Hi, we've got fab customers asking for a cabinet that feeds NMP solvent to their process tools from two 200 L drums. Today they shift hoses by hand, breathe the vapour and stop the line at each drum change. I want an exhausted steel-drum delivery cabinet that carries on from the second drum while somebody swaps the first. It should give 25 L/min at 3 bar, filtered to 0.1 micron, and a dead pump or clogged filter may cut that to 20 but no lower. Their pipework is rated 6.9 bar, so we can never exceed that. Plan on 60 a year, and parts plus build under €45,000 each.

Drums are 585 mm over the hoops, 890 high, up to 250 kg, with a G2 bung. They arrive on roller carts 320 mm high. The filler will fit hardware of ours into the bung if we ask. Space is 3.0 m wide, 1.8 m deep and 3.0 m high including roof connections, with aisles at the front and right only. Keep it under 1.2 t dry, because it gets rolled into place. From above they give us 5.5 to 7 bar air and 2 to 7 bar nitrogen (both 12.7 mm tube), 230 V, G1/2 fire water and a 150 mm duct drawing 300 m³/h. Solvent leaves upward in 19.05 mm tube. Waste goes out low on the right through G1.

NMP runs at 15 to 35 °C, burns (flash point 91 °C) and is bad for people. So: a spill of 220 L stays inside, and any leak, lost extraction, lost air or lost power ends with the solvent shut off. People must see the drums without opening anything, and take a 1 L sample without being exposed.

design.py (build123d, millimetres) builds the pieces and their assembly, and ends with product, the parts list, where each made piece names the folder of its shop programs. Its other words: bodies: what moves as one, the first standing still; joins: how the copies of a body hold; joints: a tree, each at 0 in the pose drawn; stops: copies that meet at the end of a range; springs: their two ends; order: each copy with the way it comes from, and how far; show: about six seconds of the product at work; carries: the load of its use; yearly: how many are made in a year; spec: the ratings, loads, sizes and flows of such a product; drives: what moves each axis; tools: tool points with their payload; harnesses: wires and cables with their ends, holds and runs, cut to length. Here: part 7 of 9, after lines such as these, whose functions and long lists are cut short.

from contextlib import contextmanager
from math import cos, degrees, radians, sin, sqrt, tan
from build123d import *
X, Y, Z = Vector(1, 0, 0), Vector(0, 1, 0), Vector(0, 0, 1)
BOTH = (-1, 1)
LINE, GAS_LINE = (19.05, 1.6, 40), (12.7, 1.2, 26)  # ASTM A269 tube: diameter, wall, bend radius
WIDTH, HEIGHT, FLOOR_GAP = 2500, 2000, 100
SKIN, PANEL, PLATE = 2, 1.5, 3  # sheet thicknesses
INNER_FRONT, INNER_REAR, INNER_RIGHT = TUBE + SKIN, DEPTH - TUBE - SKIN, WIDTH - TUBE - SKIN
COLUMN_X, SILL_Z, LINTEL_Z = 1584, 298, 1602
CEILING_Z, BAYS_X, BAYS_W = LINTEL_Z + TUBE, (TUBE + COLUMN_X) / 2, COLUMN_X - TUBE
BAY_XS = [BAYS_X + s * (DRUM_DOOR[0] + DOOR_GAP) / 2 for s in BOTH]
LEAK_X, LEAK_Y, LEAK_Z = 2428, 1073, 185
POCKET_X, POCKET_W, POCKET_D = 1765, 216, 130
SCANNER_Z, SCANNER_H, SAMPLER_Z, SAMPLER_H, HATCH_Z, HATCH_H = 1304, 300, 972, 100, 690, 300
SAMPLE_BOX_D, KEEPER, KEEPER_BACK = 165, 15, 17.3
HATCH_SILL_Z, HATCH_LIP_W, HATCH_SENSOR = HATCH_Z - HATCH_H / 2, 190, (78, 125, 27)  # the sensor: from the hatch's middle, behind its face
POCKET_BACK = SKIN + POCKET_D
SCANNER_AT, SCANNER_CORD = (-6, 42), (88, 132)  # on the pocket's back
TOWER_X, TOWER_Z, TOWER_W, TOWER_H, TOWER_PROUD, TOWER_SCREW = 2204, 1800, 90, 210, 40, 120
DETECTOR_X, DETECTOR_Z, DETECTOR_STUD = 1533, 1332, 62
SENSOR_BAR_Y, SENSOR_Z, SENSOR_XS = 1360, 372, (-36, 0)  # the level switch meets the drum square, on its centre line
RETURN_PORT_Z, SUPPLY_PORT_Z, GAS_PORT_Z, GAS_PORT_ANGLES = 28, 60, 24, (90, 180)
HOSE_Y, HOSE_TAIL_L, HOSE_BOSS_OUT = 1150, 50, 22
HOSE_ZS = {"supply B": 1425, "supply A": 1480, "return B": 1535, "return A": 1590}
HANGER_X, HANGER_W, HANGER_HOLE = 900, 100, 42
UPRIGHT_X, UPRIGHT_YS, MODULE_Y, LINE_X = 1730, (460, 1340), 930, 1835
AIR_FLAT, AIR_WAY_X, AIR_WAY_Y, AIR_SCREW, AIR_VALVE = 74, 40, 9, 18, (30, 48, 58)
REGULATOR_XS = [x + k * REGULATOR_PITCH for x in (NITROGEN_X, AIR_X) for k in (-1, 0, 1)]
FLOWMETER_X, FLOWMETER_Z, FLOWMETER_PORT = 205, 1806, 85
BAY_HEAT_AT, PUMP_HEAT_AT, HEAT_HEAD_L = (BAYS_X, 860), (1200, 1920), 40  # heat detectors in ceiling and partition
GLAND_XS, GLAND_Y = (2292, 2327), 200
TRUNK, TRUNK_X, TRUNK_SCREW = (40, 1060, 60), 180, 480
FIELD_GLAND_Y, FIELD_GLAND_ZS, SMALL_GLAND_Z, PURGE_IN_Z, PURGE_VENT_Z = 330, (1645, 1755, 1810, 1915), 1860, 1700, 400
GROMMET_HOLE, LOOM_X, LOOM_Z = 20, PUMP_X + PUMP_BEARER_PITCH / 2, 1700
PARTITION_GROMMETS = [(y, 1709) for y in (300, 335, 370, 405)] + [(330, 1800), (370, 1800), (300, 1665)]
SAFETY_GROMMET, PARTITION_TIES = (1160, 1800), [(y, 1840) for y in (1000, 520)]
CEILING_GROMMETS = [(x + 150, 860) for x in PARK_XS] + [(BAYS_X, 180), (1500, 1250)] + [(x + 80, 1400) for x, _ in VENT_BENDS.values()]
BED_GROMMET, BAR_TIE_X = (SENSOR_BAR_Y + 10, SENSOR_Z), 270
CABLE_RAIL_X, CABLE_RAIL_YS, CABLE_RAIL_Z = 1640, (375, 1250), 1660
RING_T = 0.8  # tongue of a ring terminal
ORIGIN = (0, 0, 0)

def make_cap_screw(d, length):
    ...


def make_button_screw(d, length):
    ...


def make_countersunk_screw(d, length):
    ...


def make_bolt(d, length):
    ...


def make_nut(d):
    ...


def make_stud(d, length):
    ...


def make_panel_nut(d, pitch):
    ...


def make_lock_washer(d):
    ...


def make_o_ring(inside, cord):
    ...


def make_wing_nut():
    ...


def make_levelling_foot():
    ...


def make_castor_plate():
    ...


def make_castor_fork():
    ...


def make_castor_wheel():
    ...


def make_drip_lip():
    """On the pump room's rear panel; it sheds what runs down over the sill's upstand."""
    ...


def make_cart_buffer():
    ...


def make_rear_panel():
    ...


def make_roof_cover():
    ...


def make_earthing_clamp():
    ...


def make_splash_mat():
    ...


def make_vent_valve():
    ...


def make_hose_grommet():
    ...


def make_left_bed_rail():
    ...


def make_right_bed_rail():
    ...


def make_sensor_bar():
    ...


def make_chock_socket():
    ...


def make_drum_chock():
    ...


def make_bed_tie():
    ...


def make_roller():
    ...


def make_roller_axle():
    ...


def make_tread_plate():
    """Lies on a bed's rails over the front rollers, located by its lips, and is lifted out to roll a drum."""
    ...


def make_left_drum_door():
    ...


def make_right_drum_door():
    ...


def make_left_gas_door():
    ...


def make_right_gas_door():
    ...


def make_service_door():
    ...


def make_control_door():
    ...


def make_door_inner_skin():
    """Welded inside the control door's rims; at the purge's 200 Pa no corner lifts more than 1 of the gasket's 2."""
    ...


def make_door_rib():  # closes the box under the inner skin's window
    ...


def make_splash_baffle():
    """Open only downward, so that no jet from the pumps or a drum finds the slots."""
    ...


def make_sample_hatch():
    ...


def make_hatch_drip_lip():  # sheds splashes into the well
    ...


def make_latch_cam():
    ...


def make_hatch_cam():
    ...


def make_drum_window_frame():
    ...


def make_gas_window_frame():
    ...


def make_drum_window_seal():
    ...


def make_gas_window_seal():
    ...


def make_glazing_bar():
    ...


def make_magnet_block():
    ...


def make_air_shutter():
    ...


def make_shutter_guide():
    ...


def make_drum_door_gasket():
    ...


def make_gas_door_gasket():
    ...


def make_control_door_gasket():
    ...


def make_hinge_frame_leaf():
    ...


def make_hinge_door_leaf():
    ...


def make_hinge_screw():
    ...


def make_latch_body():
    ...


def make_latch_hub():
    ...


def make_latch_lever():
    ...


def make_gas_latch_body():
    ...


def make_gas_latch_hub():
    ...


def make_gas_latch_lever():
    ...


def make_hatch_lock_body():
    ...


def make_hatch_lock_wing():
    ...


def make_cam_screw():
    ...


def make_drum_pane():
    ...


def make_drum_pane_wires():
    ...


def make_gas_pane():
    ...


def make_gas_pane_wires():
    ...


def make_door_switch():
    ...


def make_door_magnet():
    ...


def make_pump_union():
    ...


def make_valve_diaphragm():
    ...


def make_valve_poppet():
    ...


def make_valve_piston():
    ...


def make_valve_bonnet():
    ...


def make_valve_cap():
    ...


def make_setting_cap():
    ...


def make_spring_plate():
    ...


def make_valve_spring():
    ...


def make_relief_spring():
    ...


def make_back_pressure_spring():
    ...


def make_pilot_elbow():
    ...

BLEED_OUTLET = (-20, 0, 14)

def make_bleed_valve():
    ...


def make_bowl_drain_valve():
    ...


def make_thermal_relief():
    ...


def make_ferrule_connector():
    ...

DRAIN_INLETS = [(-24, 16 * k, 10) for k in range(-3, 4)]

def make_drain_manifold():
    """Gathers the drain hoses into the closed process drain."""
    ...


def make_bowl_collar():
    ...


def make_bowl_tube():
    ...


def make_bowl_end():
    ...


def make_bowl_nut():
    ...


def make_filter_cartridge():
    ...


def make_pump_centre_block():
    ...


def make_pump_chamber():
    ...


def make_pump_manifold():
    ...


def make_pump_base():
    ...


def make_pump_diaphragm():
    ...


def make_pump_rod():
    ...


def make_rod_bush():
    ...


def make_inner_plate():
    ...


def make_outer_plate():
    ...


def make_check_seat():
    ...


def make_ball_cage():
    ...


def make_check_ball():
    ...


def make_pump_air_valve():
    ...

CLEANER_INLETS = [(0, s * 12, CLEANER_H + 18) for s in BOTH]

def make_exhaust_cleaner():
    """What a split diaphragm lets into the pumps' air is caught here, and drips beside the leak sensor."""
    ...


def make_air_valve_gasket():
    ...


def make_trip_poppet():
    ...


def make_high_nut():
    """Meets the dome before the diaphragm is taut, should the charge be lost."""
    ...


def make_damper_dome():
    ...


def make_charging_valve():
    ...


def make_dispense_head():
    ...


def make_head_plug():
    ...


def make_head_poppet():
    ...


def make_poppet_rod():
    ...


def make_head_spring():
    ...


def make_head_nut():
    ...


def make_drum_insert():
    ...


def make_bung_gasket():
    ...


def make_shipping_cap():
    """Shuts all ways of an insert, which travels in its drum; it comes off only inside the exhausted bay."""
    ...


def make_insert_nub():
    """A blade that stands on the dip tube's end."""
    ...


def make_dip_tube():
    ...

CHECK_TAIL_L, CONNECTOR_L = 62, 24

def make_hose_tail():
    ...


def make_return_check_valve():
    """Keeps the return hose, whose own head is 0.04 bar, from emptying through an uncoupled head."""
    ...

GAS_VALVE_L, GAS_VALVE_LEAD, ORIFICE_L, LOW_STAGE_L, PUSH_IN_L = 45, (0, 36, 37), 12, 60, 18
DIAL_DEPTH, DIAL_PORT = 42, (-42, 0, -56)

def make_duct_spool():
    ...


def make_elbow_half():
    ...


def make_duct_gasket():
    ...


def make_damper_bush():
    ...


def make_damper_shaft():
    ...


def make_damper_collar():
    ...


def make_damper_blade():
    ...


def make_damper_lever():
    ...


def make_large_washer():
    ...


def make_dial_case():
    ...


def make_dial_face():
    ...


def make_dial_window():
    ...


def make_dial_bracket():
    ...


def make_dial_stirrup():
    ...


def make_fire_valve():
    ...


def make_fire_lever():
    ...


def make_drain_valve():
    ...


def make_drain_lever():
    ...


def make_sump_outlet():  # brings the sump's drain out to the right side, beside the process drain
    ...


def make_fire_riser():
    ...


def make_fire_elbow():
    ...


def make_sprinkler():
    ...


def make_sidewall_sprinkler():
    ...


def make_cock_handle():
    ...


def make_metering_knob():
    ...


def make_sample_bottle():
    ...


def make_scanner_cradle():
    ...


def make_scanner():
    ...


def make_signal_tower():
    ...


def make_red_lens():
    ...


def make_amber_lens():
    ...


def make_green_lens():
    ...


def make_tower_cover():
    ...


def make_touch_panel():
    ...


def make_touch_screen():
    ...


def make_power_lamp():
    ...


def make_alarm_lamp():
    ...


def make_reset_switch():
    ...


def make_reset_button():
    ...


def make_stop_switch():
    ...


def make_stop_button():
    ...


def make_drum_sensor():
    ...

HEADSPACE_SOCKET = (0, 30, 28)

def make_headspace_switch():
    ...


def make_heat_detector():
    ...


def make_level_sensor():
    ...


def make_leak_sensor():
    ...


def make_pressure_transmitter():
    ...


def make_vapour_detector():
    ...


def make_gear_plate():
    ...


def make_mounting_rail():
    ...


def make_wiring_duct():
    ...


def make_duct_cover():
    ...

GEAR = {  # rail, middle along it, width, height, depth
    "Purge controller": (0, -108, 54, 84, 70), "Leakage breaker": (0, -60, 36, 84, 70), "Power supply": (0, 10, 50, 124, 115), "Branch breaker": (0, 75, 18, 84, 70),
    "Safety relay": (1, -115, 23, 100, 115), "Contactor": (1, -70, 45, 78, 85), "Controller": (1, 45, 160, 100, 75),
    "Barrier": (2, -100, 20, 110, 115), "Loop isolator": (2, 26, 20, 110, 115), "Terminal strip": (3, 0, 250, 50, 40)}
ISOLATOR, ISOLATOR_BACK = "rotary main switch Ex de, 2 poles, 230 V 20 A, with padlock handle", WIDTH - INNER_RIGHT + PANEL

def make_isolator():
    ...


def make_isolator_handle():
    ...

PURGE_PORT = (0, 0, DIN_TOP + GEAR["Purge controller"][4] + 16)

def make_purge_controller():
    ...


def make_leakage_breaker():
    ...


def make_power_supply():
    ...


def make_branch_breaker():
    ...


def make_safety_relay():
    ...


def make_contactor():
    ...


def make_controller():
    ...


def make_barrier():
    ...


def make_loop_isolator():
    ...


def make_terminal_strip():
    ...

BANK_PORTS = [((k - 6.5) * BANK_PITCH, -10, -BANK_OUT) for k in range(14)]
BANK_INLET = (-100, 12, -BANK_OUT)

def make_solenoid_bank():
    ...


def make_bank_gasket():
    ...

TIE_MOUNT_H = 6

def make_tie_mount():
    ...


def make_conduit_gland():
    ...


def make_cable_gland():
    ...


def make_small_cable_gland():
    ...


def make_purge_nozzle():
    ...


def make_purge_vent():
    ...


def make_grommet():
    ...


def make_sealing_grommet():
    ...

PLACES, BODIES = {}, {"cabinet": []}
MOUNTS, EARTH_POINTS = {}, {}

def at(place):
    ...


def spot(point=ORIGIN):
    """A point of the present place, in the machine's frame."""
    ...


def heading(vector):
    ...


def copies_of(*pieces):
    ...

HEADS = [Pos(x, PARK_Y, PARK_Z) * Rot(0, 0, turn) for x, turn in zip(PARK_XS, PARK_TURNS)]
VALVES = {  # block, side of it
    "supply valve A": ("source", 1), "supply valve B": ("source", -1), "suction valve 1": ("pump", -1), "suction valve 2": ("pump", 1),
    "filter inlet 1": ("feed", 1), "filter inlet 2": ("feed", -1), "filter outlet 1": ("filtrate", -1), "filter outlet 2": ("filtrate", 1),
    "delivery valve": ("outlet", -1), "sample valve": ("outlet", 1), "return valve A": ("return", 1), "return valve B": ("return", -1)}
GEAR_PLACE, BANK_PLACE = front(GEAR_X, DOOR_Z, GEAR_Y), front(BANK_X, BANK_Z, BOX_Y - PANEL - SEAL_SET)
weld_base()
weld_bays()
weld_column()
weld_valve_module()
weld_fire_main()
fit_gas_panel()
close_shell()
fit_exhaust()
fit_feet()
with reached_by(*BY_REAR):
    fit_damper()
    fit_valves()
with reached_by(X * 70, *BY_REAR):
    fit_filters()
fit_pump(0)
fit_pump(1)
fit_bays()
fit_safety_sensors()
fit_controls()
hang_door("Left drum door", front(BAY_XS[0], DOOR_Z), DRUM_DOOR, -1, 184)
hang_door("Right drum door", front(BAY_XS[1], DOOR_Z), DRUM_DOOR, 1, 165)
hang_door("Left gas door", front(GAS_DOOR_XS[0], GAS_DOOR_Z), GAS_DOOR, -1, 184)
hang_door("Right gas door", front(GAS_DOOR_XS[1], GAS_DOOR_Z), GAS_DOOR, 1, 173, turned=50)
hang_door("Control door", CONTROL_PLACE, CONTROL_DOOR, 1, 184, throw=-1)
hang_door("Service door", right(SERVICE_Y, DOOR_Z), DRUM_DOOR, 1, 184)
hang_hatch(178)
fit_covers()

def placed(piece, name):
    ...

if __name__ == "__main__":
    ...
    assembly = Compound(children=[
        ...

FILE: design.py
        *placed(make_damper_bush(), "Damper bush"),  # Damper bush
        *placed(make_damper_shaft(), "Damper shaft"),  # Damper shaft
        *placed(make_damper_collar(), "Damper collar"),  # Damper collar
        *placed(make_damper_lever(), "Damper lever"),  # Damper lever
        *placed(make_damper_blade(), "Damper blade"),  # Damper blade
        *placed(make_large_washer(), "Large washer"),  # Large washer
        *placed(make_wing_nut(), "Wing nut"),  # Wing nut
        *placed(make_duct_spool(), "Duct spool"),  # Duct spool
        *placed(make_dial_bracket(), "Dial bracket"),  # Dial bracket
        *placed(make_duct_gasket(), "Duct gasket"),  # Duct gasket
        *placed(make_elbow_half(), "Elbow half"),  # Elbow half
        *placed(make_bolt(6, 20), "Bolt M6x20"),  # Bolt M6x20
        *placed(make_nut(6), "Nut M6"),  # Nut M6
        *placed(make_dial_case(), "Dial case"),  # Dial case
        *placed(make_dial_face(), "Dial face"),  # Dial face
        *placed(make_dial_window(), "Dial window"),  # Dial window
        *placed(make_fire_valve(), "Fire valve"),  # Fire valve
        *placed(make_fire_lever(), "Fire lever"),  # Fire lever
        *placed(make_fire_riser(), "Fire riser"),  # Fire riser
        *placed(make_fire_elbow(), "Fire elbow"),  # Fire elbow
        *placed(make_levelling_foot(), "Levelling foot"),  # Levelling foot
        *placed(make_castor_plate(), "Castor plate"),  # Castor plate
        *placed(make_castor_fork(), "Castor fork"),  # Castor fork
        *placed(make_castor_wheel(), "Castor wheel"),  # Castor wheel
        *placed(make_bolt(8, 12), "Bolt M8x12"),  # Bolt M8x12
        *placed(make_drain_valve(), "Drain valve"),  # Drain valve
        *placed(make_drain_lever(), "Drain lever"),  # Drain lever
        *placed(make_sump_outlet(), "Sump outlet"),  # Sump outlet
        *placed(make_cart_buffer(), "Cart buffer"),  # Cart buffer
        *placed(make_countersunk_screw(6, 20), "Countersunk screw M6x20"),  # Countersunk screw M6x20
        *placed(make_pump_diaphragm(), "Pump diaphragm"),  # Pump diaphragm
        *placed(make_outer_plate(), "Outer plate"),  # Outer plate
        *placed(make_inner_plate(), "Inner plate"),  # Inner plate
        *placed(make_high_nut(), "High nut"),  # High nut
        *placed(make_damper_dome(), "Damper dome"),  # Damper dome
        *placed(make_cap_screw(6, 25), "Cap screw M6x25"),  # Cap screw M6x25
        *placed(make_charging_valve(), "Charging valve"),  # Charging valve
        *placed(make_valve_bonnet(), "Valve bonnet"),  # Valve bonnet
        *placed(make_valve_piston(), "Valve piston"),  # Valve piston
        *placed(make_o_ring(16, 2.5), "O-ring 16x2.5"),  # O-ring 16x2.5
        *placed(make_o_ring(50, 2.5), "O-ring 50x2.5"),  # O-ring 50x2.5
        *placed(make_valve_diaphragm(), "Valve diaphragm"),  # Valve diaphragm
        *placed(make_valve_poppet(), "Valve poppet"),  # Valve poppet
        *placed(make_valve_spring(), "Valve spring"),  # Valve spring
        *placed(make_valve_cap(), "Valve cap"),  # Valve cap
        *placed(make_cap_screw(5, 70), "Cap screw M5x70"),  # Cap screw M5x70
        *placed(make_pilot_elbow(), "Pilot elbow"),  # Pilot elbow
        *placed(make_relief_spring(), "Relief spring"),  # Relief spring
        *placed(make_spring_plate(), "Spring plate"),  # Spring plate
        *placed(make_setting_cap(), "Setting cap"),  # Setting cap
        *placed(make_bolt(10, 30), "Bolt M10x30"),  # Bolt M10x30
        *placed(make_nut(10), "Nut M10"),  # Nut M10
        *placed(make_back_pressure_spring(), "Back pressure spring"),  # Back pressure spring
        *placed(make_pressure_transmitter(), "Pressure transmitter"),  # Pressure transmitter
        *placed(make_thermal_relief(), "Thermal relief"),  # Thermal relief
        *placed(make_ferrule_connector(), "Ferrule connector"),  # Ferrule connector
        *placed(make_tie_mount(), "Tie mount"),  # Tie mount
        *placed(make_filter_cartridge(), "Filter cartridge"),  # Filter cartridge
        *placed(make_bowl_tube(), "Bowl tube"),  # Bowl tube
        *placed(make_bowl_collar(), "Bowl collar"),  # Bowl collar
        *placed(make_bowl_end(), "Bowl end"),  # Bowl end
        *placed(make_bowl_drain_valve(), "Bowl drain valve"),  # Bowl drain valve
        *placed(make_o_ring(87, 3), "O-ring 87x3"),  # O-ring 87x3
        *placed(make_bowl_nut(), "Bowl nut"),  # Bowl nut
        *placed(make_bleed_valve(), "Bleed valve"),  # Bleed valve
        *placed(make_pump_centre_block(), "Pump centre block"),  # Pump centre block
        *placed(make_rod_bush(), "Rod bush"),  # Rod bush
        *placed(make_trip_poppet(), "Trip poppet"),  # Trip poppet
        *placed(make_pump_rod(), "Pump rod"),  # Pump rod
        *placed(make_o_ring(12, 2.5), "O-ring 12x2.5"),  # O-ring 12x2.5
        *placed(make_pump_chamber(), "Pump chamber"),  # Pump chamber
        *placed(make_check_seat(), "Check seat"),  # Check seat
        *placed(make_ball_cage(), "Ball cage"),  # Ball cage
        *placed(make_check_ball(), "Check ball"),  # Check ball
        *placed(make_cap_screw(6, 70), "Cap screw M6x70"),  # Cap screw M6x70
        *placed(make_air_valve_gasket(), "Air valve gasket"),  # Air valve gasket
        *placed(make_pump_air_valve(), "Pump air valve"),  # Pump air valve
        *placed(make_cap_screw(5, 45), "Cap screw M5x45"),  # Cap screw M5x45
        *placed(make_pump_manifold(), "Pump manifold"),  # Pump manifold
        *placed(make_pump_union(), "Pump union"),  # Pump union
        *placed(make_o_ring(32, 2.5), "O-ring 32x2.5"),  # O-ring 32x2.5
        *placed(make_pump_base(), "Pump base"),  # Pump base
        *placed(make_cap_screw(6, 40), "Cap screw M6x40"),  # Cap screw M6x40
        *placed(make_cap_screw(6, 45), "Cap screw M6x45"),  # Cap screw M6x45
        *placed(make_splash_mat(), "Splash mat"),  # Splash mat
        *placed(make_vapour_detector(), "Vapour detector"),  # Vapour detector
        *placed(make_left_bed_rail(), "Left bed rail"),  # Left bed rail
        *placed(make_chock_socket(), "Chock socket"),  # Chock socket
        *placed(make_sensor_bar(), "Sensor bar"),  # Sensor bar
        *placed(make_bed_tie(), "Bed tie"),  # Bed tie
        *placed(make_roller_axle(), "Roller axle"),  # Roller axle
        *placed(make_roller(), "Roller"),  # Roller
        *placed(make_right_bed_rail(), "Right bed rail"),  # Right bed rail
        *placed(make_drum_sensor(), "Drum sensor"),  # Drum sensor
        *placed(make_panel_nut(18, 1), "Panel nut M18x1"),  # Panel nut M18x1
        *placed(make_level_sensor(), "Level sensor"),  # Level sensor
        *placed(make_drum_chock(), "Drum chock"),  # Drum chock
        *placed(make_tread_plate(), "Tread plate"),  # Tread plate
        *placed(make_vent_valve(), "Vent valve"),  # Vent valve
        *placed(make_headspace_switch(), "Headspace switch"),  # Headspace switch
        *placed(make_dispense_head(), "Dispense head"),  # Dispense head
        *placed(make_o_ring(53, 2), "O-ring 53x2"),  # O-ring 53x2
        *placed(make_o_ring(39, 2), "O-ring 39x2"),  # O-ring 39x2
        *placed(make_o_ring(23, 2), "O-ring 23x2"),  # O-ring 23x2
        *placed(make_head_nut(), "Head nut"),  # Head nut
        *placed(make_head_poppet(), "Head poppet"),  # Head poppet
        *placed(make_poppet_rod(), "Poppet rod"),  # Poppet rod
        *placed(make_head_spring(), "Head spring"),  # Head spring
        *placed(make_head_plug(), "Head plug"),  # Head plug
        *placed(make_o_ring(24, 2), "O-ring 24x2"),  # O-ring 24x2
        *placed(make_return_check_valve(), "Return check valve"),  # Return check valve
        *placed(make_hose_tail(), "Hose tail"),  # Hose tail
        *placed(make_drum_insert(), "Drum insert"),  # Drum insert
        *placed(make_dip_tube(), "Dip tube"),  # Dip tube
        *placed(make_insert_nub(), "Insert nub"),  # Insert nub
        *placed(make_bung_gasket(), "Bung gasket"),  # Bung gasket
        *placed(make_shipping_cap(), "Shipping cap"),  # Shipping cap
        *placed(make_earthing_clamp(), "Earthing clamp"),  # Earthing clamp
        *placed(make_lock_washer(6), "Lock washer M6"),  # Lock washer M6
        *placed(make_sprinkler(), "Sprinkler"),  # Sprinkler
        *placed(make_sidewall_sprinkler(), "Sidewall sprinkler"),  # Sidewall sprinkler
        *placed(make_hose_grommet(), "Hose grommet"),  # Hose grommet
        *placed(make_leak_sensor(), "Leak sensor"),  # Leak sensor
        *placed(make_drain_manifold(), "Drain manifold"),  # Drain manifold
        *placed(make_exhaust_cleaner(), "Exhaust cleaner"),  # Exhaust cleaner
        *placed(make_heat_detector(), "Heat detector"),  # Heat detector
        *placed(make_solenoid_bank(), "Solenoid bank"),  # Solenoid bank
        *placed(make_bank_gasket(), "Bank gasket"),  # Bank gasket
        *placed(make_button_screw(5, 10), "Button screw M5x10"),  # Button screw M5x10
        *placed(make_purge_vent(), "Purge vent"),  # Purge vent
        *placed(make_panel_nut(20, 1.5), "Panel nut M20x1.5"),  # Panel nut M20x1.5
        *placed(make_cable_gland(), "Cable gland"),  # Cable gland
        *placed(make_panel_nut(32, 1.5), "Panel nut M32x1.5"),  # Panel nut M32x1.5
        *placed(make_purge_nozzle(), "Purge nozzle"),  # Purge nozzle
        *placed(make_small_cable_gland(), "Small cable gland"),  # Small cable gland
        *placed(make_conduit_gland(), "Conduit gland"),  # Conduit gland
        *placed(make_gear_plate(), "Gear plate"),  # Gear plate
        *placed(make_mounting_rail(), "Mounting rail"),  # Mounting rail
        *placed(make_wiring_duct(), "Wiring duct"),  # Wiring duct
        *placed(make_purge_controller(), "Purge controller"),  # Purge controller
        *placed(make_leakage_breaker(), "Leakage breaker"),  # Leakage breaker
        *placed(make_power_supply(), "Power supply"),  # Power supply
        *placed(make_branch_breaker(), "Branch breaker"),  # Branch breaker
        *placed(make_safety_relay(), "Safety relay"),  # Safety relay
        *placed(make_contactor(), "Contactor"),  # Contactor
        *placed(make_controller(), "Controller"),  # Controller
        *placed(make_barrier(), "Barrier"),  # Barrier
        *placed(make_loop_isolator(), "Loop isolator"),  # Loop isolator
        *placed(make_terminal_strip(), "Terminal strip"),  # Terminal strip
        *placed(make_isolator(), "Isolator"),  # Isolator
        *placed(make_panel_nut(22, 1.5), "Panel nut M22x1.5"),  # Panel nut M22x1.5
        *placed(make_isolator_handle(), "Isolator handle"),  # Isolator handle
        *placed(make_grommet(), "Grommet"),  # Grommet
        *placed(make_sealing_grommet(), "Sealing grommet"),  # Sealing grommet
        *placed(make_dial_stirrup(), "Dial stirrup"),  # Dial stirrup
        *placed(make_signal_tower(), "Signal tower"),  # Signal tower
        *placed(make_red_lens(), "Red lens"),  # Red lens
        *placed(make_amber_lens(), "Amber lens"),  # Amber lens
        *placed(make_green_lens(), "Green lens"),  # Green lens
        *placed(make_tower_cover(), "Tower cover"),  # Tower cover
        *placed(make_button_screw(4, 8), "Button screw M4x8"),  # Button screw M4x8
        *placed(make_scanner_cradle(), "Scanner cradle"),  # Scanner cradle
        *placed(make_scanner(), "Scanner"),  # Scanner
        *placed(make_nut(4), "Nut M4"),  # Nut M4
        *placed(make_cock_handle(), "Cock handle"),  # Cock handle
        *placed(make_metering_knob(), "Metering knob"),  # Metering knob
        *placed(make_duct_cover(), "Duct cover"),  # Duct cover
        *placed(make_drum_door_gasket(), "Drum door gasket"),  # Drum door gasket
        *placed(make_door_switch(), "Door switch"),  # Door switch
        *placed(make_left_drum_door(), "Left drum door"),  # Left drum door
        *placed(make_magnet_block(), "Magnet block"),  # Magnet block
        *placed(make_air_shutter(), "Air shutter"),  # Air shutter
        *placed(make_stud(6, 12), "Clinch stud M6x12"),  # Clinch stud M6x12
        *placed(make_shutter_guide(), "Shutter guide"),  # Shutter guide
        *placed(make_glazing_bar(), "Glazing bar"),  # Glazing bar
        *placed(make_drum_window_seal(), "Drum window seal"),  # Drum window seal
        *placed(make_drum_pane(), "Drum pane"),  # Drum pane
        *placed(make_drum_pane_wires(), "Drum pane wires"),  # Drum pane wires
        *placed(make_drum_window_frame(), "Drum window frame"),  # Drum window frame
        *placed(make_door_magnet(), "Door magnet"),  # Door magnet
        *placed(make_latch_body(), "Latch body"),  # Latch body
        *placed(make_latch_hub(), "Latch hub"),  # Latch hub
        *placed(make_latch_lever(), "Latch lever"),  # Latch lever
        *placed(make_latch_cam(), "Latch cam"),  # Latch cam
        *placed(make_cam_screw(), "Cam screw"),  # Cam screw
        *placed(make_hinge_frame_leaf(), "Hinge frame leaf"),  # Hinge frame leaf
        *placed(make_hinge_door_leaf(), "Hinge door leaf"),  # Hinge door leaf
        *placed(make_hinge_screw(), "Hinge screw"),  # Hinge screw
        *placed(make_right_drum_door(), "Right drum door"),  # Right drum door
        *placed(make_gas_door_gasket(), "Gas door gasket"),  # Gas door gasket
        *placed(make_left_gas_door(), "Left gas door"),  # Left gas door
        *placed(make_gas_window_seal(), "Gas window seal"),  # Gas window seal
        *placed(make_gas_pane(), "Gas pane"),  # Gas pane
        *placed(make_gas_pane_wires(), "Gas pane wires"),  # Gas pane wires
        *placed(make_gas_window_frame(), "Gas window frame"),  # Gas window frame
        *placed(make_gas_latch_body(), "Gas latch body"),  # Gas latch body
        *placed(make_gas_latch_hub(), "Gas latch hub"),  # Gas latch hub
        *placed(make_gas_latch_lever(), "Gas latch lever"),  # Gas latch lever
        *placed(make_right_gas_door(), "Right gas door"),  # Right gas door
        *placed(make_control_door_gasket(), "Control door gasket"),  # Control door gasket
        *placed(make_control_door(), "Control door"),  # Control door
        *placed(make_door_rib(), "Door rib"),  # Door rib
        *placed(make_door_inner_skin(), "Door inner skin"),  # Door inner skin
        *placed(make_touch_panel(), "Touch panel"),  # Touch panel
        *placed(make_touch_screen(), "Touch screen"),  # Touch screen
        *placed(make_power_lamp(), "Power lamp"),  # Power lamp
        *placed(make_alarm_lamp(), "Alarm lamp"),  # Alarm lamp
        *placed(make_reset_switch(), "Reset switch"),  # Reset switch
        *placed(make_reset_button(), "Reset button"),  # Reset button
        *placed(make_stop_switch(), "Stop switch"),  # Stop switch
        *placed(make_stop_button(), "Stop button"),  # Stop button
        *placed(make_stud(5, 12), "Weld stud M5x12"),  # Weld stud M5x12
        *placed(make_lock_washer(5), "Lock washer M5"),  # Lock washer M5
        *placed(make_service_door(), "Service door"),  # Service door
        *placed(make_splash_baffle(), "Splash baffle"),  # Splash baffle
        *placed(make_sample_bottle(), "Sample bottle"),  # Sample bottle
        *placed(make_sample_hatch(), "Sample hatch"),  # Sample hatch
        *placed(make_hatch_drip_lip(), "Hatch drip lip"),  # Hatch drip lip
        *placed(make_hatch_lock_body(), "Hatch lock body"),  # Hatch lock body
        *placed(make_hatch_lock_wing(), "Hatch lock wing"),  # Hatch lock wing
        *placed(make_hatch_cam(), "Hatch cam"),  # Hatch cam
        *placed(make_rear_panel(), "Rear panel"),  # Rear panel
        *placed(make_drip_lip(), "Drip lip"),  # Drip lip
        *placed(make_roof_cover(), "Roof cover"),  # Roof cover
    ])


# ======== Free lengths of the harnesses, run by run ========
FREE_LENGTHS = {
    "Return hose A": [1330],
    "Supply hose A": [1290],
    "Return hose B": [600],
    "Supply hose B": [590],
    "Blanket tube A": [325, 980],
    "Blanket tube B": [655, 1130],
    "Vent hose A": [910],
    "Vent hose B": [1010],
    "Pump exhaust 1": [720],
    "Pump exhaust 2": [555],
    "Purge feed": [340],
    "Purge tube": [625, 385, 1000],
    "Purge reference tube": [280],
    "Duct dial tube": [195],
    "Column dial tube": [430, 745, 570, 845],
    "Filter vents": [315, 300, 470],
    "Drain hoses": [650, 310, 235, 555, 440, 435, 390, 230, 190, 185, 180, 280, 365, 385, 400, 365, 235],
    "Drive air": [970, 780, 595, 445, 590, 325, 355, 355, 420, 600],
    "Pilot air": [225, 215, 210, 200, 195, 190, 190, 190, 190, 195, 200, 205, 210, 220, 230, 235, 190, 280, 260, 255, 360, 485, 255, 270, 400, 405, 300,
        295, 115, 115, 115, 115, 115, 115, 115, 115, 115, 115, 115, 115],
    "Gas valve cables": [295, 150, 110, 180, 395, 240, 605, 275, 600, 370, 105, 105, 110, 115],
    "Sensor cables": [355, 310, 355, 310, 240, 565, 355, 340, 365, 205, 365, 365, 355, 195, 230, 170, 380, 600, 110, 78, 95, 95, 105, 200],
    "Gas room cables": [175, 175, 500, 700, 420, 365, 795, 700, 540, 330, 415, 705, 440, 600, 110, 130, 140, 150, 370, 115, 125, 135],
    "Safety cables": [900, 450, 635, 395, 530, 545, 495, 265, 265, 470, 530, 435, 600, 555, 600, 105, 160, 165, 190, 365, 225, 245, 210],
    "Column cables": [360, 385, 395, 375, 325, 305, 725, 725, 41, 585, 370, 495, 600, 110, 125, 370, 145, 165, 175, 195],
    "Mains cable": [695, 335, 240, 145, 265, 120, 115, 165, 135],
    "Earth lead A": [950],
    "Earth lead B": [950],
    "Lower duct jumper": [90],
    "Upper duct jumper": [90],
    "Mains link": [125],
    "Purge flow cable": [175, 775, 265],
    "Network cable": [720, 990],
    "Valve cable": [785],
    "Panel wires": [250, 250, 200, 100, 110, 65, 90, 100, 105, 75, 125, 160, 65, 31, 52, 52, 95, 115, 95, 110, 90, 100, 120, 140, 115, 155, 95, 52, 52, 115,
        120, 130, 110, 120, 130, 135, 115, 120, 130, 145, 155, 160, 165, 180, 65, 31, 52, 52, 185],
    "Door loom": [425, 810, 400, 130, 280, 180, 335, 185, 250, 230, 190],
}


# ======== Hoses and air tubes; their ways inside the cabinet ========
HARNESSES = []
PILOT_TUBE, GAS_TUBE, AIR_TUBE = ({"kind": f"white PFA hose {d}x{inside}", "d": d} for d, inside in ((4, 2.5), (6, 4), (10, 8)))
EXHAUST_TUBE = {"kind": "white PFA hose 12x10", "d": 12}
DRUM_HOSE = {"kind": "antistatic convoluted PTFE hose DN19", "d": 23}  # wide enough for the pumps to draw 30 L/min; it may be bent to a radius of 100


def place_of(copy):
    piece, number = copy.rsplit("-", 1)
    return PLACES[piece][int(number) - 1]


def end(copy, by, point, out, **words):
    """An end on a copy, given in the piece's own frame."""
    with at(place_of(copy)):
        turned = {word: heading(words[word]) for word in ("row", "exit") if word in words}
        return {"on": copy, "by": by, "at": spot(point), "out": heading(out), **words, **turned}


def hose_end(copy, point, out=Z):
    return end(copy, "fitting", point, out)


def tie(copy, point, along):
    return {"tie": copy, "at": list(point), "along": list(along)}


def tied(*way):
    return {"via": way, "cover": "ties"}


def sleeved(*way):
    return {"via": way, "cover": "grey sleeve"}


def fork(point, along):
    return {"at": list(point), "along": list(along)}


def mount(name, k, along, d=6):
    """A tie on an adhesive mount, round a bundle of that size."""
    with at(place_of(MOUNTS[name][k])):
        return tie(MOUNTS[name][k], spot(Z * (TIE_MOUNT_H + d / 2 + 0.5)), along)


def gland(number):
    copy = copies_of("Cable gland", "Small cable gland")[number - 1]
    with at(place_of(copy)):
        return {"by": copy, "at": spot(Z * 20), "along": heading(Z)}


def through(point, way, reach=25):
    return [tuple(Vector(point) + way * reach * s) for s in BOTH]

def partition(k):
    return through((COLUMN_X, *PARTITION_GROMMETS[k]), X)


def ceiling(k, way):
    return through((*CEILING_GROMMETS[k], CEILING_Z), way)


def harness(name, ends, holds, runs, after="Metering knob-1", **conductors):
    """Each end or hold that a run leaves is given the next of the harness's free lengths."""
    lengths, laid = iter(FREE_LENGTHS.get(name, [])), []
    for run in runs:
        words = run if isinstance(run, dict) else {"via": run}
        *way, last = words["via"]
        laid.append({**words, "via": [item for stop in way for item in ([stop, next(lengths, 0)] if isinstance(stop, str) else [list(stop)])] + [last]})
    HARNESSES.append({"name": name, "after": after, "ends": ends, "holds": holds, "runs": laid, **conductors})


def line(name, kind, first, *way):
    """One hose or cable from end to end, by way of points and holds."""
    holds = {f"hold {k}": stop for k, stop in enumerate(way[:-1]) if isinstance(stop, dict)}
    run = [f"hold {k}" if isinstance(stop, dict) else stop for k, stop in enumerate(way[:-1])]
    cover = {"cover": "grey braid"} if kind == DRUM_HOSE else {}
    harness(name, {"a": first, "b": way[-1]}, holds, [{"via": ["a", *run, "b"], **cover}], cables=[{**kind, "from": "a", "to": "b"}])


def tail(number):
    return hose_end(f"Hose tail-{number}", (0, -2.6, HOSE_TAIL_L))


def check_valve(number):
    return hose_end(f"Return check valve-{number}", (0, -2.6, CHECK_TAIL_L))


def connector(number):
    return hose_end(f"Ferrule connector-{number}", Z * 20)


def large_connector(number):
    return hose_end(f"Large gas connector-{number}", Z * CONNECTOR_L)


def blanket(number):
    return hose_end(f"Blanket regulator-{number}", Z * (LOW_STAGE_L + PUSH_IN_L))


def bleed(number, piece="Bleed valve"):
    return hose_end(f"{piece}-{number}", BLEED_OUTLET, -X)


def hanger(hose):
    return through((HANGER_X, HOSE_Y, HOSE_ZS[hose]), X, 40)


def on_loom(y, z, along, side, d):
    return tie("Loom rail-1", Vector(LOOM_X, y, z) + side * (GAS_LINE[0] + d + 1) / 2, along)


def on_cable_rail(point, along, side, d):
    return tie("Cable rail-1", Vector(point) + side * (GAS_LINE[0] + d + 1) / 2, along)


def by_head(k, *points):
    """Points in the frame of a parked head, whose hose ports look along x."""
    with at(HEADS[k]):
        return [spot(p) for p in points]


# The four lines of each dispense head have the slack to take it from its parking cup to a drum that stands with its bung to the front.
# The liquid hoses sweep through one quarter circle: no tighter than a radius of 200 when parked, and 150 on the drum.
line("Return hose A", DRUM_HOSE, check_valve(1), (530, 930, 1495), (660, 1100, 1560), *hanger("return A"), tail(6))
line("Supply hose A", DRUM_HOSE, tail(1), (560, 900, 1505), (690, 1090, 1485), *hanger("supply A"), tail(4))
line("Return hose B", DRUM_HOSE, check_valve(2), (1215, 900, 1485), (1310, 1090, 1520), tail(5))
line("Supply hose B", DRUM_HOSE, tail(2), (1228, 900, 1492), (1320, 1085, 1445), tail(3))
BLANKET_LOOP = [(120, -160, 60), (-60, -150, 10), (-160, -70, 15), (-120, -5, GAS_PORT_Z)]
line("Blanket tube A", AIR_TUBE, blanket(1), mount("blanket A", 0, Y, 10), (650, 790, 1715), *ceiling(0, -Z), *by_head(0, *BLANKET_LOOP), large_connector(3))
line("Blanket tube B", AIR_TUBE, blanket(2), (720, 570, 1690), mount("blanket B", 0, X, 10), (1370, 820, 1715), *ceiling(1, -Z), *by_head(1, *BLANKET_LOOP[1:]),
     large_connector(5))
line("Vent hose A", AIR_TUBE, large_connector(2), (390, 720, 1470), (350, 1000, 1450), (380, 1340, 1480), hose_end("Vent valve-1", Z * 42))
line("Vent hose B", AIR_TUBE, large_connector(4), (1140, 660, 1470), (1110, 1000, 1420), (1150, 1200, 1420), (1220, 1360, 1480), hose_end("Vent valve-2", Z * 42))
for k, way in enumerate(([(2150, 870, 392), (2330, 900, 400), (2405, 1140, 400)], [(2160, 1415, 392), (2340, 1400, 400), (2415, 1310, 385)])):
    line(f"Pump exhaust {k + 1}", EXHAUST_TUBE, hose_end(f"Pump air valve-{k + 1}", (AIR_VALVE[0] + 34, 0, 0), X), *way, hose_end("Exhaust cleaner-1", CLEANER_INLETS[k]))
line("Purge feed", GAS_TUBE, hose_end("Purge connector-1", Z * CONNECTOR_L), (350, 270, 1690), (240, 250, 1690), hose_end("Flowmeter-1", (0, -FLOWMETER_PORT, -26), -Z))
line("Purge tube", GAS_TUBE, hose_end("Flowmeter-1", (0, FLOWMETER_PORT, -26), -Z), (260, 290, 1860), mount("purge", 0, X), mount("purge", 1, X),
     (1420, 320, 1675), *partition(0), hose_end("Purge nozzle-1", Z * 22))
line("Purge reference tube", GAS_TUBE, hose_end("Purge nozzle-2", Z * 22), (2100, 170, 1440), hose_end("Purge controller-1", PURGE_PORT))
line("Duct dial tube", GAS_TUBE, connector(1), (30, 1350, 2335), (80, 1325, 2315), hose_end("Dial case-1", DIAL_PORT, -Z))
line("Column dial tube", GAS_TUBE, hose_end("Draught switch-1", (-50, 0, 22), -X), mount("dial", 0, Y), (330, 540, 1660), mount("dial", 1, X), mount("dial", 2, X),
     (1300, 430, 1740), *partition(4), (1670, 250, 1800), hose_end("Dial case-2", DIAL_PORT, -Z))

harness("Filter vents", {"front": bleed(1), "rear": bleed(2), "front port": connector(2), "rear port": connector(3)}, {"plate": mount("vent", 0, Y)},
        [["front", (1778, 730, 1530), "plate", (1800, 1070, 1650), "front port"], ["rear", (1780, 1165, 1530), (1790, 1230, 1675), (1800, 1360, 1677), "rear port"]],
        cables=[{**GAS_TUBE, "from": a, "to": b} for a, b in (("front", "front port"), ("rear", "rear port"))])
DRAINED = {"pump 1 suction": bleed(3), "pump 1 discharge": bleed(4), "pump 2 discharge": bleed(6), "pump 2 suction": bleed(5),
           "front bowl": bleed(1, "Bowl drain valve"), "rear bowl": bleed(2, "Bowl drain valve"), "thermal relief": hose_end("Thermal relief-1", Z * 42)}
harness("Drain hoses",
        {**DRAINED, **{f"inlet {k + 1}": hose_end("Drain manifold-1", point, -X) for k, point in enumerate(DRAIN_INLETS)}},
        {"plate": mount("drain", 0, Y), "pumps": mount("pumps", 0, Y, 10),
         **{word: mount("upright", k, Z, d) for k, (word, d) in enumerate((("high", 6), ("middle", 12), ("low", 12)))},
         **{f"bearer {k + 1}": mount("bearers", k, X, 12) for k in (0, 1)}},
        [["thermal relief", (1830, 1400, 1690), (1785, 1445, 1600), (1760, 1440, 1330), "high", "middle"], ["front bowl", (1775, 780, 1080), "plate", (1770, 1340, 1000), "middle"],
         ["rear bowl", (1778, 1160, 1090), (1775, 1360, 1040), "middle"], tied("middle", "low", (1800, 1370, 320), "bearer 1", "bearer 2"),
         *[["bearer 2", f"inlet {k}"] for k in (5, 6, 7)], ["pump 1 suction", "pumps"], ["pump 1 discharge", "pumps"], ["pumps", "inlet 1"], ["pumps", "inlet 2"],
         ["pump 2 discharge", (2270, 1260, 400), "inlet 3"], ["pump 2 suction", (2250, 1280, 295), "inlet 4"]],
        cables=[{**GAS_TUBE, "from": name, "to": f"inlet {k + 1}"} for k, name in enumerate(DRAINED)])

DRIVE_AIR = {4: "pump 1", 5: "pump 2", 6: "bank"}  # what each air regulator serves
harness("Drive air",
        {**{f"regulator {n + 3}": hose_end(f"Air dump valve-{n}", Z * (GAS_VALVE_L + PUSH_IN_L)) for n in (1, 2)}, "regulator 6": large_connector(1),
         "bank": hose_end("Solenoid bank-1", BANK_INLET, -Z),
         **{f"pump {n}": hose_end(f"Pump air valve-{n}", (15, 46, -12), Y) for n in (1, 2)}},
        {"rail": on_cable_rail((1850, CABLE_RAIL_YS[0], CABLE_RAIL_Z), X, Y, 22), "top": on_loom(760, LOOM_Z, Y, -Z, 20),
         **{word: on_loom(MODULE_Y, z, Z, -Y, 20) for word, z in (("high", 1450), ("middle", 1100), ("low", 750))}},
        [*[[f"regulator {n}", (REGULATOR_XS[n - 1] + 70, PARTITION_GROMMETS[7 - n][0] - 30, 1710), *partition(7 - n), "rail"] for n in DRIVE_AIR],
         ["rail", (1980, 470, 1680), (2060, 540, 1750), "bank"], ["rail", (1980, 440, 1650), (2170, 580, 1650), "top", "high", "middle", "low", "pump 1"],
         ["low", (2150, 1000, 620), (2090, 1240, 550), "pump 2"]],
        cables=[{**AIR_TUBE, "from": f"regulator {n}", "to": served} for n, served in DRIVE_AIR.items()])

PILOT_BRANCHES = {  # the tie at which the two tubes of each block leave the loom
    "outlet": "first", "filtrate": "top", "return": "high", "source": "upper", "feed": "middle", "pump": "low"}
PILOT_ELBOWS = {valve: hose_end(f"Pilot elbow-{k + 1}", (18, 0, 12), X) for k, valve in enumerate(VALVES)}
PILOT_PAIRS = {block: [valve for valve in VALVES if VALVES[valve][0] == block] for block in PILOT_BRANCHES}
PILOTED = [valve for pair in PILOT_PAIRS.values() for valve in pair] + ["pump 1", "pump 2"]


def pilot_fork(pair):
    """Where a wrapped pair of tubes parts, in front of its two actuators."""
    a, b = (Vector(PILOT_ELBOWS[valve]["at"]) for valve in pair)
    return fork((a + b) / 2 + X * 100, X)


harness("Pilot air",
        {**{f"port {k + 1}": hose_end("Solenoid bank-1", point, -Z) for k, point in enumerate(BANK_PORTS)}, **PILOT_ELBOWS,
         **{f"pump {n}": hose_end(f"Pump air valve-{n}", (15, 40, 14), Y) for n in (1, 2)}},
        {"first": on_loom(600, LOOM_Z, Y, Z, 22), "top": on_loom(820, LOOM_Z, Y, Z, 22),
         **{word: on_loom(MODULE_Y, z, Z, Y, d) for word, z, d in (("high", 1600, 22), ("upper", 1420, 18), ("between", 1150, 15), ("middle", 900, 15), ("low", 650, 12))},
         **{f"{block} block": pilot_fork(pair) for block, pair in PILOT_PAIRS.items()}},
        [*[[f"port {k + 1}", "first"] for k in range(len(BANK_PORTS))],
         tied("first", "top", (LOOM_X, 912, 1716), (LOOM_X, 946, 1682), "high", "upper", "between", "middle", "low"), ["low", "pump 1"], ["low", "pump 2"],
         *[{"via": [hold, f"{block} block"], "cover": "white spiral"} for block, hold in PILOT_BRANCHES.items()],
         *[[f"{block} block", valve] for block, pair in PILOT_PAIRS.items() for valve in pair]],
        cables=[{**PILOT_TUBE, "from": f"port {k + 1}", "to": served} for k, served in enumerate(PILOTED)])

# 230 V, rated 500 W, draws about 80: building, Mains cable, isolator, purge controller, 6 A RCBO, power supply.
# The purge controller's timer runs only while the box stands at 200 Pa and 20 L/min leave its vent (Purge flow cable), and starts again if either fails.
# It closes after 90 minutes, 5.8 changes of the box's 311 L, and opens below 150 Pa.
# Earth, on welded studs: the box's earth bar, supply, terminal strip and rails, control door, and a clamp for each drum.
# 24 V, 5 A: power supply to two 3 A breakers. The first (+24V, 2.1 A) feeds controller, touch panel, barriers, safety relay, detectors, tower and lamps.
# The second (0.7 A) feeds, through the contactor, the controller's valve outputs: Valve cable, solenoid bank, Pilot air to twelve valves and both pumps.
# It also holds the two air dump valves and the two blanket valves open: Gas valve cables.
# Both heat detectors (Safety cables), the stop button (Door loom) and the service door's switch lie in series in both channels of the safety relay,
# which drops the contactor until it is reset. The controller reads the chain behind the heat detectors, and raises the fire alarm by horn and network.
# With the contactor out, the bank and the pumps' drive air vent, the blankets are shut off, and every valve shuts by its spring.
# Each drum door's switch feeds its own bay's supply, return and blanket valves: an open bay is shut off while the other drum delivers.
# Drum and level sensors: Sensor cables to barriers 1 and 2; pressure: to the loop isolator. Gas and draught switches: Gas room cables to barriers 3 and 4.
# Drum doors and vapour detector: Gas room cables to the strip. Other doors, scanner, tower and leak sensor: Column cables to the strip and barrier 3.
# Headspace switches, hatch sensor and the pump room's vapour detector: Safety cables to barriers 5 and 6 and the strip.
# The draught switch opens under 25 Pa, which is three quarters of the rated exhaust, whether the doors are open or shut.
# A drum whose headspace falls under 10 mbar is not drawn from. The sample valve opens for one timed fill, and only while the hatch is shut.
# Each intrinsically safe circuit has a cable of its own, whose screen is earthed at its barrier (IEC 60079-14).
# The tool's demand: Network cable to the controller.
ABOVE, BELOW, WAY = 1, -1, 4.2
STRIP = {  # the terminal strip from the left; its +24V and 0V ways are bridged, its PE way grips the rail
    "blanket A": ["VALVES A", "0V"], "blanket B": ["VALVES B", "0V"], "dump 1": ["VALVE POWER", "0V"], "dump 2": ["VALVE POWER", "0V"],
    "left door": ["VALVE POWER", "VALVES A", "+24V", "LEFT DOOR"], "right door": ["VALVE POWER", "VALVES B", "+24V", "RIGHT DOOR"], "vapour": ["+24V", "0V", "VAPOUR"],
    "service door": ["STOP 1", "S12", "STOP 2", "S22"], "control door": ["+24V", "CONTROL DOOR"], "scanner": ["+5V", "0V", "RX", "TX"],
    "tower": ["0V", "RED", "AMBER", "GREEN", "HORN"], "pump vapour": ["+24V", "0V", "PUMP VAPOUR"],
    "bay heat": ["S11", "HEAT 1", "S21", "HEAT 2"], "pump heat": ["HEAT 1", "FIRE 1", "HEAT 2", "FIRE 2"],
    "door": ["+24V", "0V", "+24V", "0V", "ALARM", "0V", "S33", "S34", "FIRE 1", "STOP 1", "FIRE 2", "STOP 2", "PE"]}
BARRIERS = dict(zip(copies_of("Barrier", "Loop isolator"), (
    ["drum A", "level A"], ["drum B", "level B"], ["leak", "nitrogen"], ["air", "draught"], ["headspace A", "headspace B"], ["hatch"], ["pressure"])))
CHANNELS = {name: (copy, k) for copy, names in BARRIERS.items() for k, name in enumerate(names)}
DUCT_WAYS = [(-5, 52), (-5, 38), (-5, 24), (9, 31), (-5, 10)]  # where each gland's bundle lies in the left duct: across, over the plate
LANES = (550, 300, 50, -200, -450)  # between the rails, each in line with a slot of the ducts
CORE_COLOURS = ("brown", "blue", "black", "white", "grey")


def on_gear(x, y, z):
    with at(GEAR_PLACE):
        return spot((x, y, z))


def terminals(copy, side, x=0, pitch=5):
    """A row of terminals on the upper or lower shoulder of a rail unit."""
    *_, h, deep = GEAR[copy.rsplit("-", 1)[0]]
    return end(copy, "ferrule", (x, side * h / 2, min(45, deep - 22)), Y * side, row=X, pitch=pitch)


def strip_ways(name, side):
    before = sum(len(STRIP[other]) for other in list(STRIP)[:list(STRIP).index(name)])
    return terminals("Terminal strip-1", side, (before + len(STRIP[name]) / 2) * WAY - GEAR["Terminal strip"][2] / 2, WAY)


def lead(copy, point, out):
    return end(copy, "lead", point, out)


def door_plug(number):
    """A field-wireable plug, put on once its cable is through the gland."""
    return end(f"Door switch-{number}", "M8 4", (0, -28, -12), -Z, keyed="label", fitted_in_place=True)


def wire_size(net):
    if net == "PE" or net[0] in "LN" and net[1:].isdigit():
        return f"1.5 mm2 {dict(P='green-yellow', L='brown', N='blue')[net[0]]}", 0 if net == "PE" else 2.2
    return {"DC": ("0.75 mm2 red", 4), "+24V": ("0.5 mm2 red", 2.1), "0V": ("0.75 mm2 black", 2.8)}.get(net, ("0.34 mm2 violet", 0.7 if "VALVE" in net else 0.1))


def chained(nets):
    """Wires that link the terminals of each net in turn."""
    pins = {}
    for name, row in nets.items():
        for k, net in enumerate(row):
            pins.setdefault(net, []).append(f"{name}.{k + 1}")
    return [[net, a, b, *wire_size(net)] for net, row in pins.items() if net for a, b in zip(row, row[1:])]


def field_cables(name, number, units, holds, runs):
    """Cables from the units, through a gland and down the left duct to their barrier channels or strip ways."""
    across, depth = DUCT_WAYS[number - 1]
    x = across - TRUNK_X
    holds = {**holds, "gland": gland(number), **{word: fork(on_gear(x, y, depth), Z) for word, y in (("duct top", 475), ("duct", -125))}}
    runs, ends, cables = [*runs, tied("gland", on_gear(x, 610, depth), "duct top"), {"via": ["duct top", "duct"], "in": "Wiring duct-1"}], dict(units), []
    for word, lane, served in (("barriers", LANES[3], [u for u in units if u in CHANNELS]), ("strip", LANES[4], [u for u in units if u in STRIP])):
        if served:
            holds[word] = fork(on_gear(-135, lane, depth), X)
            runs += [tied("duct", on_gear(x + 8, lane + 22, depth), word), *[[word, f"{unit_name} ways"] for unit_name in served]]
    for unit_name in units:
        if unit_name in CHANNELS:
            (copy, k), nets = CHANNELS[unit_name], [f"{unit_name.upper()} {pole}" for pole in "+-"]
            ends[f"{unit_name} ways"] = end(copy, "ferrule", (0, -GEAR["Barrier"][3] / 2, 60 + 25 * k), -Y, row=X, pitch=5)
        else:
            nets, ends[f"{unit_name} ways"] = STRIP[unit_name], strip_ways(unit_name, BELOW)
        kind = {"kind": "2x0.25 screened cable", "d": 4.7} if unit_name in CHANNELS else {"kind": f"{len(nets)}x0.25 cable", "d": 4.5}
        cables.append({**kind, "from": unit_name, "to": f"{unit_name} ways",
                       "cores": [[net, str(k + 1), str(k + 1), CORE_COLOURS[k], 0.15] for k, net in enumerate(nets)]})
    harness(name, ends, holds, runs, cables=cables)


def on_bar(k, side, d):
    return tie(f"Sensor bar-{k + 1}", (BAY_XS[k] + side * BAR_TIE_X, SENSOR_BAR_Y + PLATE + d / 2 + 1, SENSOR_Z), X)


GAS_VALVES = dict(zip(("blanket A", "blanket B", "dump 1", "dump 2"), copies_of("Blanket valve", "Air dump valve")))
field_cables("Gas valve cables", 1, {name: lead(copy, GAS_VALVE_LEAD, Z) for name, copy in GAS_VALVES.items()},
             {word: mount("gas valves", k, X, d) for k, (word, d) in enumerate((("left", 9), ("middle", 10), ("right", 11)))},
             [["blanket A", (600, 300, 1660), "left"], ["blanket B", "left"], ["dump 1", "middle"], ["dump 2", "right"],
              tied("left", "middle", "right", *partition(6), (1735, 310, 1655), "gland")])
field_cables("Sensor cables", 2,
             {**{f"{word} {bay}": lead(f"{word.capitalize()} sensor-{k + 1}", -Z * 40, -Z) for k, bay in enumerate("AB") for word in ("drum", "level")},
              "pressure": end("Pressure transmitter-1", "M12 4", Z * 56, Z, fitted_in_place=True)},
             {"bar A": on_bar(0, 1, 9), "between": on_bar(1, -1, 9), "bar B": on_bar(1, 1, 11),
              **{word: on_cable_rail((CABLE_RAIL_X, y, SENSOR_Z), Y, X, 12) for word, y in (("rear", 1180), ("middle", 850), ("front", 500))},
              **{word: on_cable_rail((CABLE_RAIL_X, CABLE_RAIL_YS[0], z), Z, X, 12) for word, z in (("foot", 500), ("low", 850), ("high", 1200), ("head", 1540))},
              "top": on_cable_rail((1770, CABLE_RAIL_YS[0], CABLE_RAIL_Z), X, -Y, 12)},
             [*[[f"{word} {bay}", (x + u + 45, 1435 - u / 6, SENSOR_Z), f"bar {bay}"] for bay, x in zip("AB", BAY_XS) for word, u in zip(("drum", "level"), SENSOR_XS)],
              tied("bar A", "between", (BAY_XS[1], 1385, SENSOR_Z - 30), "bar B", *through((COLUMN_X, *BED_GROMMET), X),
                   "rear", "middle", "front", "foot", "low", "high", "head", "top", "gland"), ["pressure", "gland"]])
field_cables("Gas room cables", 3,
             {"nitrogen": lead("Pressure switch-1", Z * 52, Z), "air": lead("Pressure switch-2", Z * 52, Z), "draught": lead("Draught switch-1", (0, -36, 30), -Y),
              "left door": door_plug(1), "right door": door_plug(2), "vapour": lead("Vapour detector-1", (0, DETECTOR_STUD - 10, 30), Y)},
             {"doors": fork((BAYS_X, CEILING_GROMMETS[2][1], CEILING_Z - 15), Z), "rear": mount("cables", 0, Y), "left": mount("cables", 1, X, 12),
              "middle": mount("cables", 2, X, 12), "right": mount("cables", 3, X, 14), "rear right": mount("cables", 4, Y)},
             [["left door", "doors"], ["right door", "doors"], ["doors", (BAYS_X, 185, 1660), (BAYS_X, 230, 1680), (850, 450, 1665), "middle"],
              ["nitrogen", (225, 280, 1740), (330, 470, 1690), (540, 516, 1656), "left"], ["air", (920, 290, 1720), (910, 470, 1680), "middle"],
              ["draught", (320, 1300, 1670), "rear", (420, 660, 1660), (540, 526, 1656), "left"],
              ["vapour", (1515, 1330, 1520), *ceiling(3, Z), (1480, 1150, 1680), "rear right", (1290, 600, 1660), "right"],
              tied("left", "middle", "right", *partition(5), "gland")])
field_cables("Safety cables", 4,
             {**{f"headspace {bay}": end(f"Headspace switch-{k + 1}", "M12 4", HEADSPACE_SOCKET, Y, fitted_in_place=True) for k, bay in enumerate("AB")},
              **{f"{room} heat": lead(f"Heat detector-{k + 1}", Z * HEAT_HEAD_L, Z) for k, room in enumerate(("bay", "pump"))},
              "pump vapour": lead("Vapour detector-2", (0, DETECTOR_STUD - 10, 30), Y),
              "hatch": end("Drum sensor-3", "M12 4", -Z * 40, -Z, fitted_in_place=True)},  # ordered with a socket, so that it is changed through the hatch
             {**{word: mount("safety", k, X, 10) for k, word in enumerate(("left", "right"))}, **{word: mount("partition", k, Y, 13) for k, word in enumerate(("rear", "front"))},
              **{word: on_cable_rail((CABLE_RAIL_X, CABLE_RAIL_YS[0], z), Z, -Y, 5) for word, z in (("low", 1000), ("high", 1420))},
              "joint": fork((1720, FIELD_GLAND_Y, 1855), X)},
             [["headspace A", *ceiling(4, Z), (490, 1360, 1725), (700, 1180, 1655), "left"], ["bay heat", (820, 930, 1745), (860, 1130, 1670), "left"],
              ["headspace B", *ceiling(5, Z), (1300, 1365, 1725), (1240, 1230, 1665), "right"], tied("left", "right"), ["pump heat", (1400, 1200, 1890), (1250, 1165, 1720), "right"],
              tied("right", *through((COLUMN_X, *SAFETY_GROMMET), X), (1655, 1110, 1815), "rear", "front", (1640, 370, 1845), "joint", (1835, 330, 1910), "gland"),
              ["pump vapour", (1625, 1340, 1845), "rear"],
              ["hatch", *through((POCKET_X + HATCH_SENSOR[0], SKIN + SAMPLE_BOX_D, HATCH_Z + HATCH_SENSOR[1]), Y), (1825, 280, 815), (1690, 355, 870),
               "low", "high", (1650, 260, 1640), (1615, 260, 1800), (1650, 320, 1852), "joint"]])
field_cables("Column cables", 5,
             {"service door": door_plug(4), "control door": door_plug(3), "scanner": lead("Scanner cradle-1", (-28, 39, 13), Y),
              "tower": end("Signal tower-1", "screw", ORIGIN, -Z, row=X, pitch=2.5), "leak": end("Leak sensor-1", "M12 4", Z * 24, Z, fitted_in_place=True)},
             {"seal": {"by": "Sealing grommet-1", "at": [TOWER_X, INNER_FRONT + 1, TOWER_Z], "along": list(Y)},
              "rail": on_loom(720, LOOM_Z, Y, X, 9), **{word: on_loom(MODULE_Y, z, Z, X, 5) for word, z in (("foot", 450), ("low", 820), ("high", 1200), ("head", 1560))}},
             [["leak", (LEAK_X - 40, LEAK_Y - 25, 320), "foot", "low", "high", "head", (LOOM_X + 15, 890, 1685), "rail"],
              ["service door", (2260, 800, 1660), "rail", (2235, 620, 1725), (2200, 520, 1810), (1960, 440, 1860), (1890, 385, 1860), "gland"],
              ["scanner", (1750, 115, 1420), (1830, 103, 1440), *through((POCKET_X + SCANNER_CORD[0], POCKET_BACK, SCANNER_Z + SCANNER_CORD[1]), Y, 8),
               (1865, 220, 1520), (1880, 285, 1800), "gland"],
              ["tower", "seal", (TOWER_X, 90, TOWER_Z), (2080, 300, 1620), "duct top"], ["control door", (2070, 280, 1540), "duct top"]])


def roof_conduit(k, *points, **words):
    """From the building's trunking down to a roof gland: its open end, its hold and its run."""
    seat = {"by": f"Conduit gland-{k + 1}", "at": [GLAND_XS[k], GLAND_Y, HEIGHT + 40], "along": list(Z)}
    return {"by": "open", "at": list(points[0]), "out": list(-Z)}, seat, {"via": ["building", *points[1:], "gland"], "cover": "conduit 18", **words}


def earth_ring(name, out):
    copy = EARTH_POINTS[name]
    with at(place_of(copy)):
        return {"on": copy, "by": f"ring {copy.split()[-1][:2]}", "at": spot(-Z * RING_T), "out": list(out), "row": heading(Z)}


building, seat, conduit = roof_conduit(1, (2325, 200, 2600), (2305, 200, 2455), (2180, 200, 2305), (2140, 200, 2220), (2215, 205, 2170), (2305, 205, 2125))
harness("Mains cable",
        {"building": building, "split": {"by": "strip", "at": on_gear(0, 800, 90), "along": list(Z)},
         "earth": earth_ring("mains", -Z), "bond": earth_ring("supply", -Z),
         "isolator": end("Isolator-1", "ferrule", -Z * (ISOLATOR_BACK + 60), -Z, row=X, pitch=10), "purge": terminals("Purge controller-1", ABOVE, pitch=18),
         "breaker": terminals("Leakage breaker-1", ABOVE, pitch=18), "supply": terminals("Power supply-1", ABOVE, pitch=8)},
        {"gland": seat, "fork": fork(on_gear(-40, 580, 50), Z)},
        [conduit, ["gland", "split"], sleeved("split", "fork", "purge"), sleeved("isolator", "fork"), sleeved("fork", "breaker"), sleeved("fork", "supply"),
         ["fork", "earth"], ["fork", "bond"]],
        cables=[{"kind": "3x1.5 cable", "d": 7.1, "from": "building", "to": "split",
                 "cores": [[net, str(k + 1), str(k + 1), wire_size(net)[0].split()[-1], wire_size(net)[1]] for k, net in enumerate(("L0", "N0", "PE"))]}],
        wires=chained({"split": ["L0", "N0", "PE"], "isolator": ["L0", "N0", "L1", "N1"], "purge": ["L1", "N1"], "earth": ["PE"]})
        + chained({"breaker": ["L3", "N3"], "bond": ["PE"], "supply": ["L3", "N3", "PE"]}))
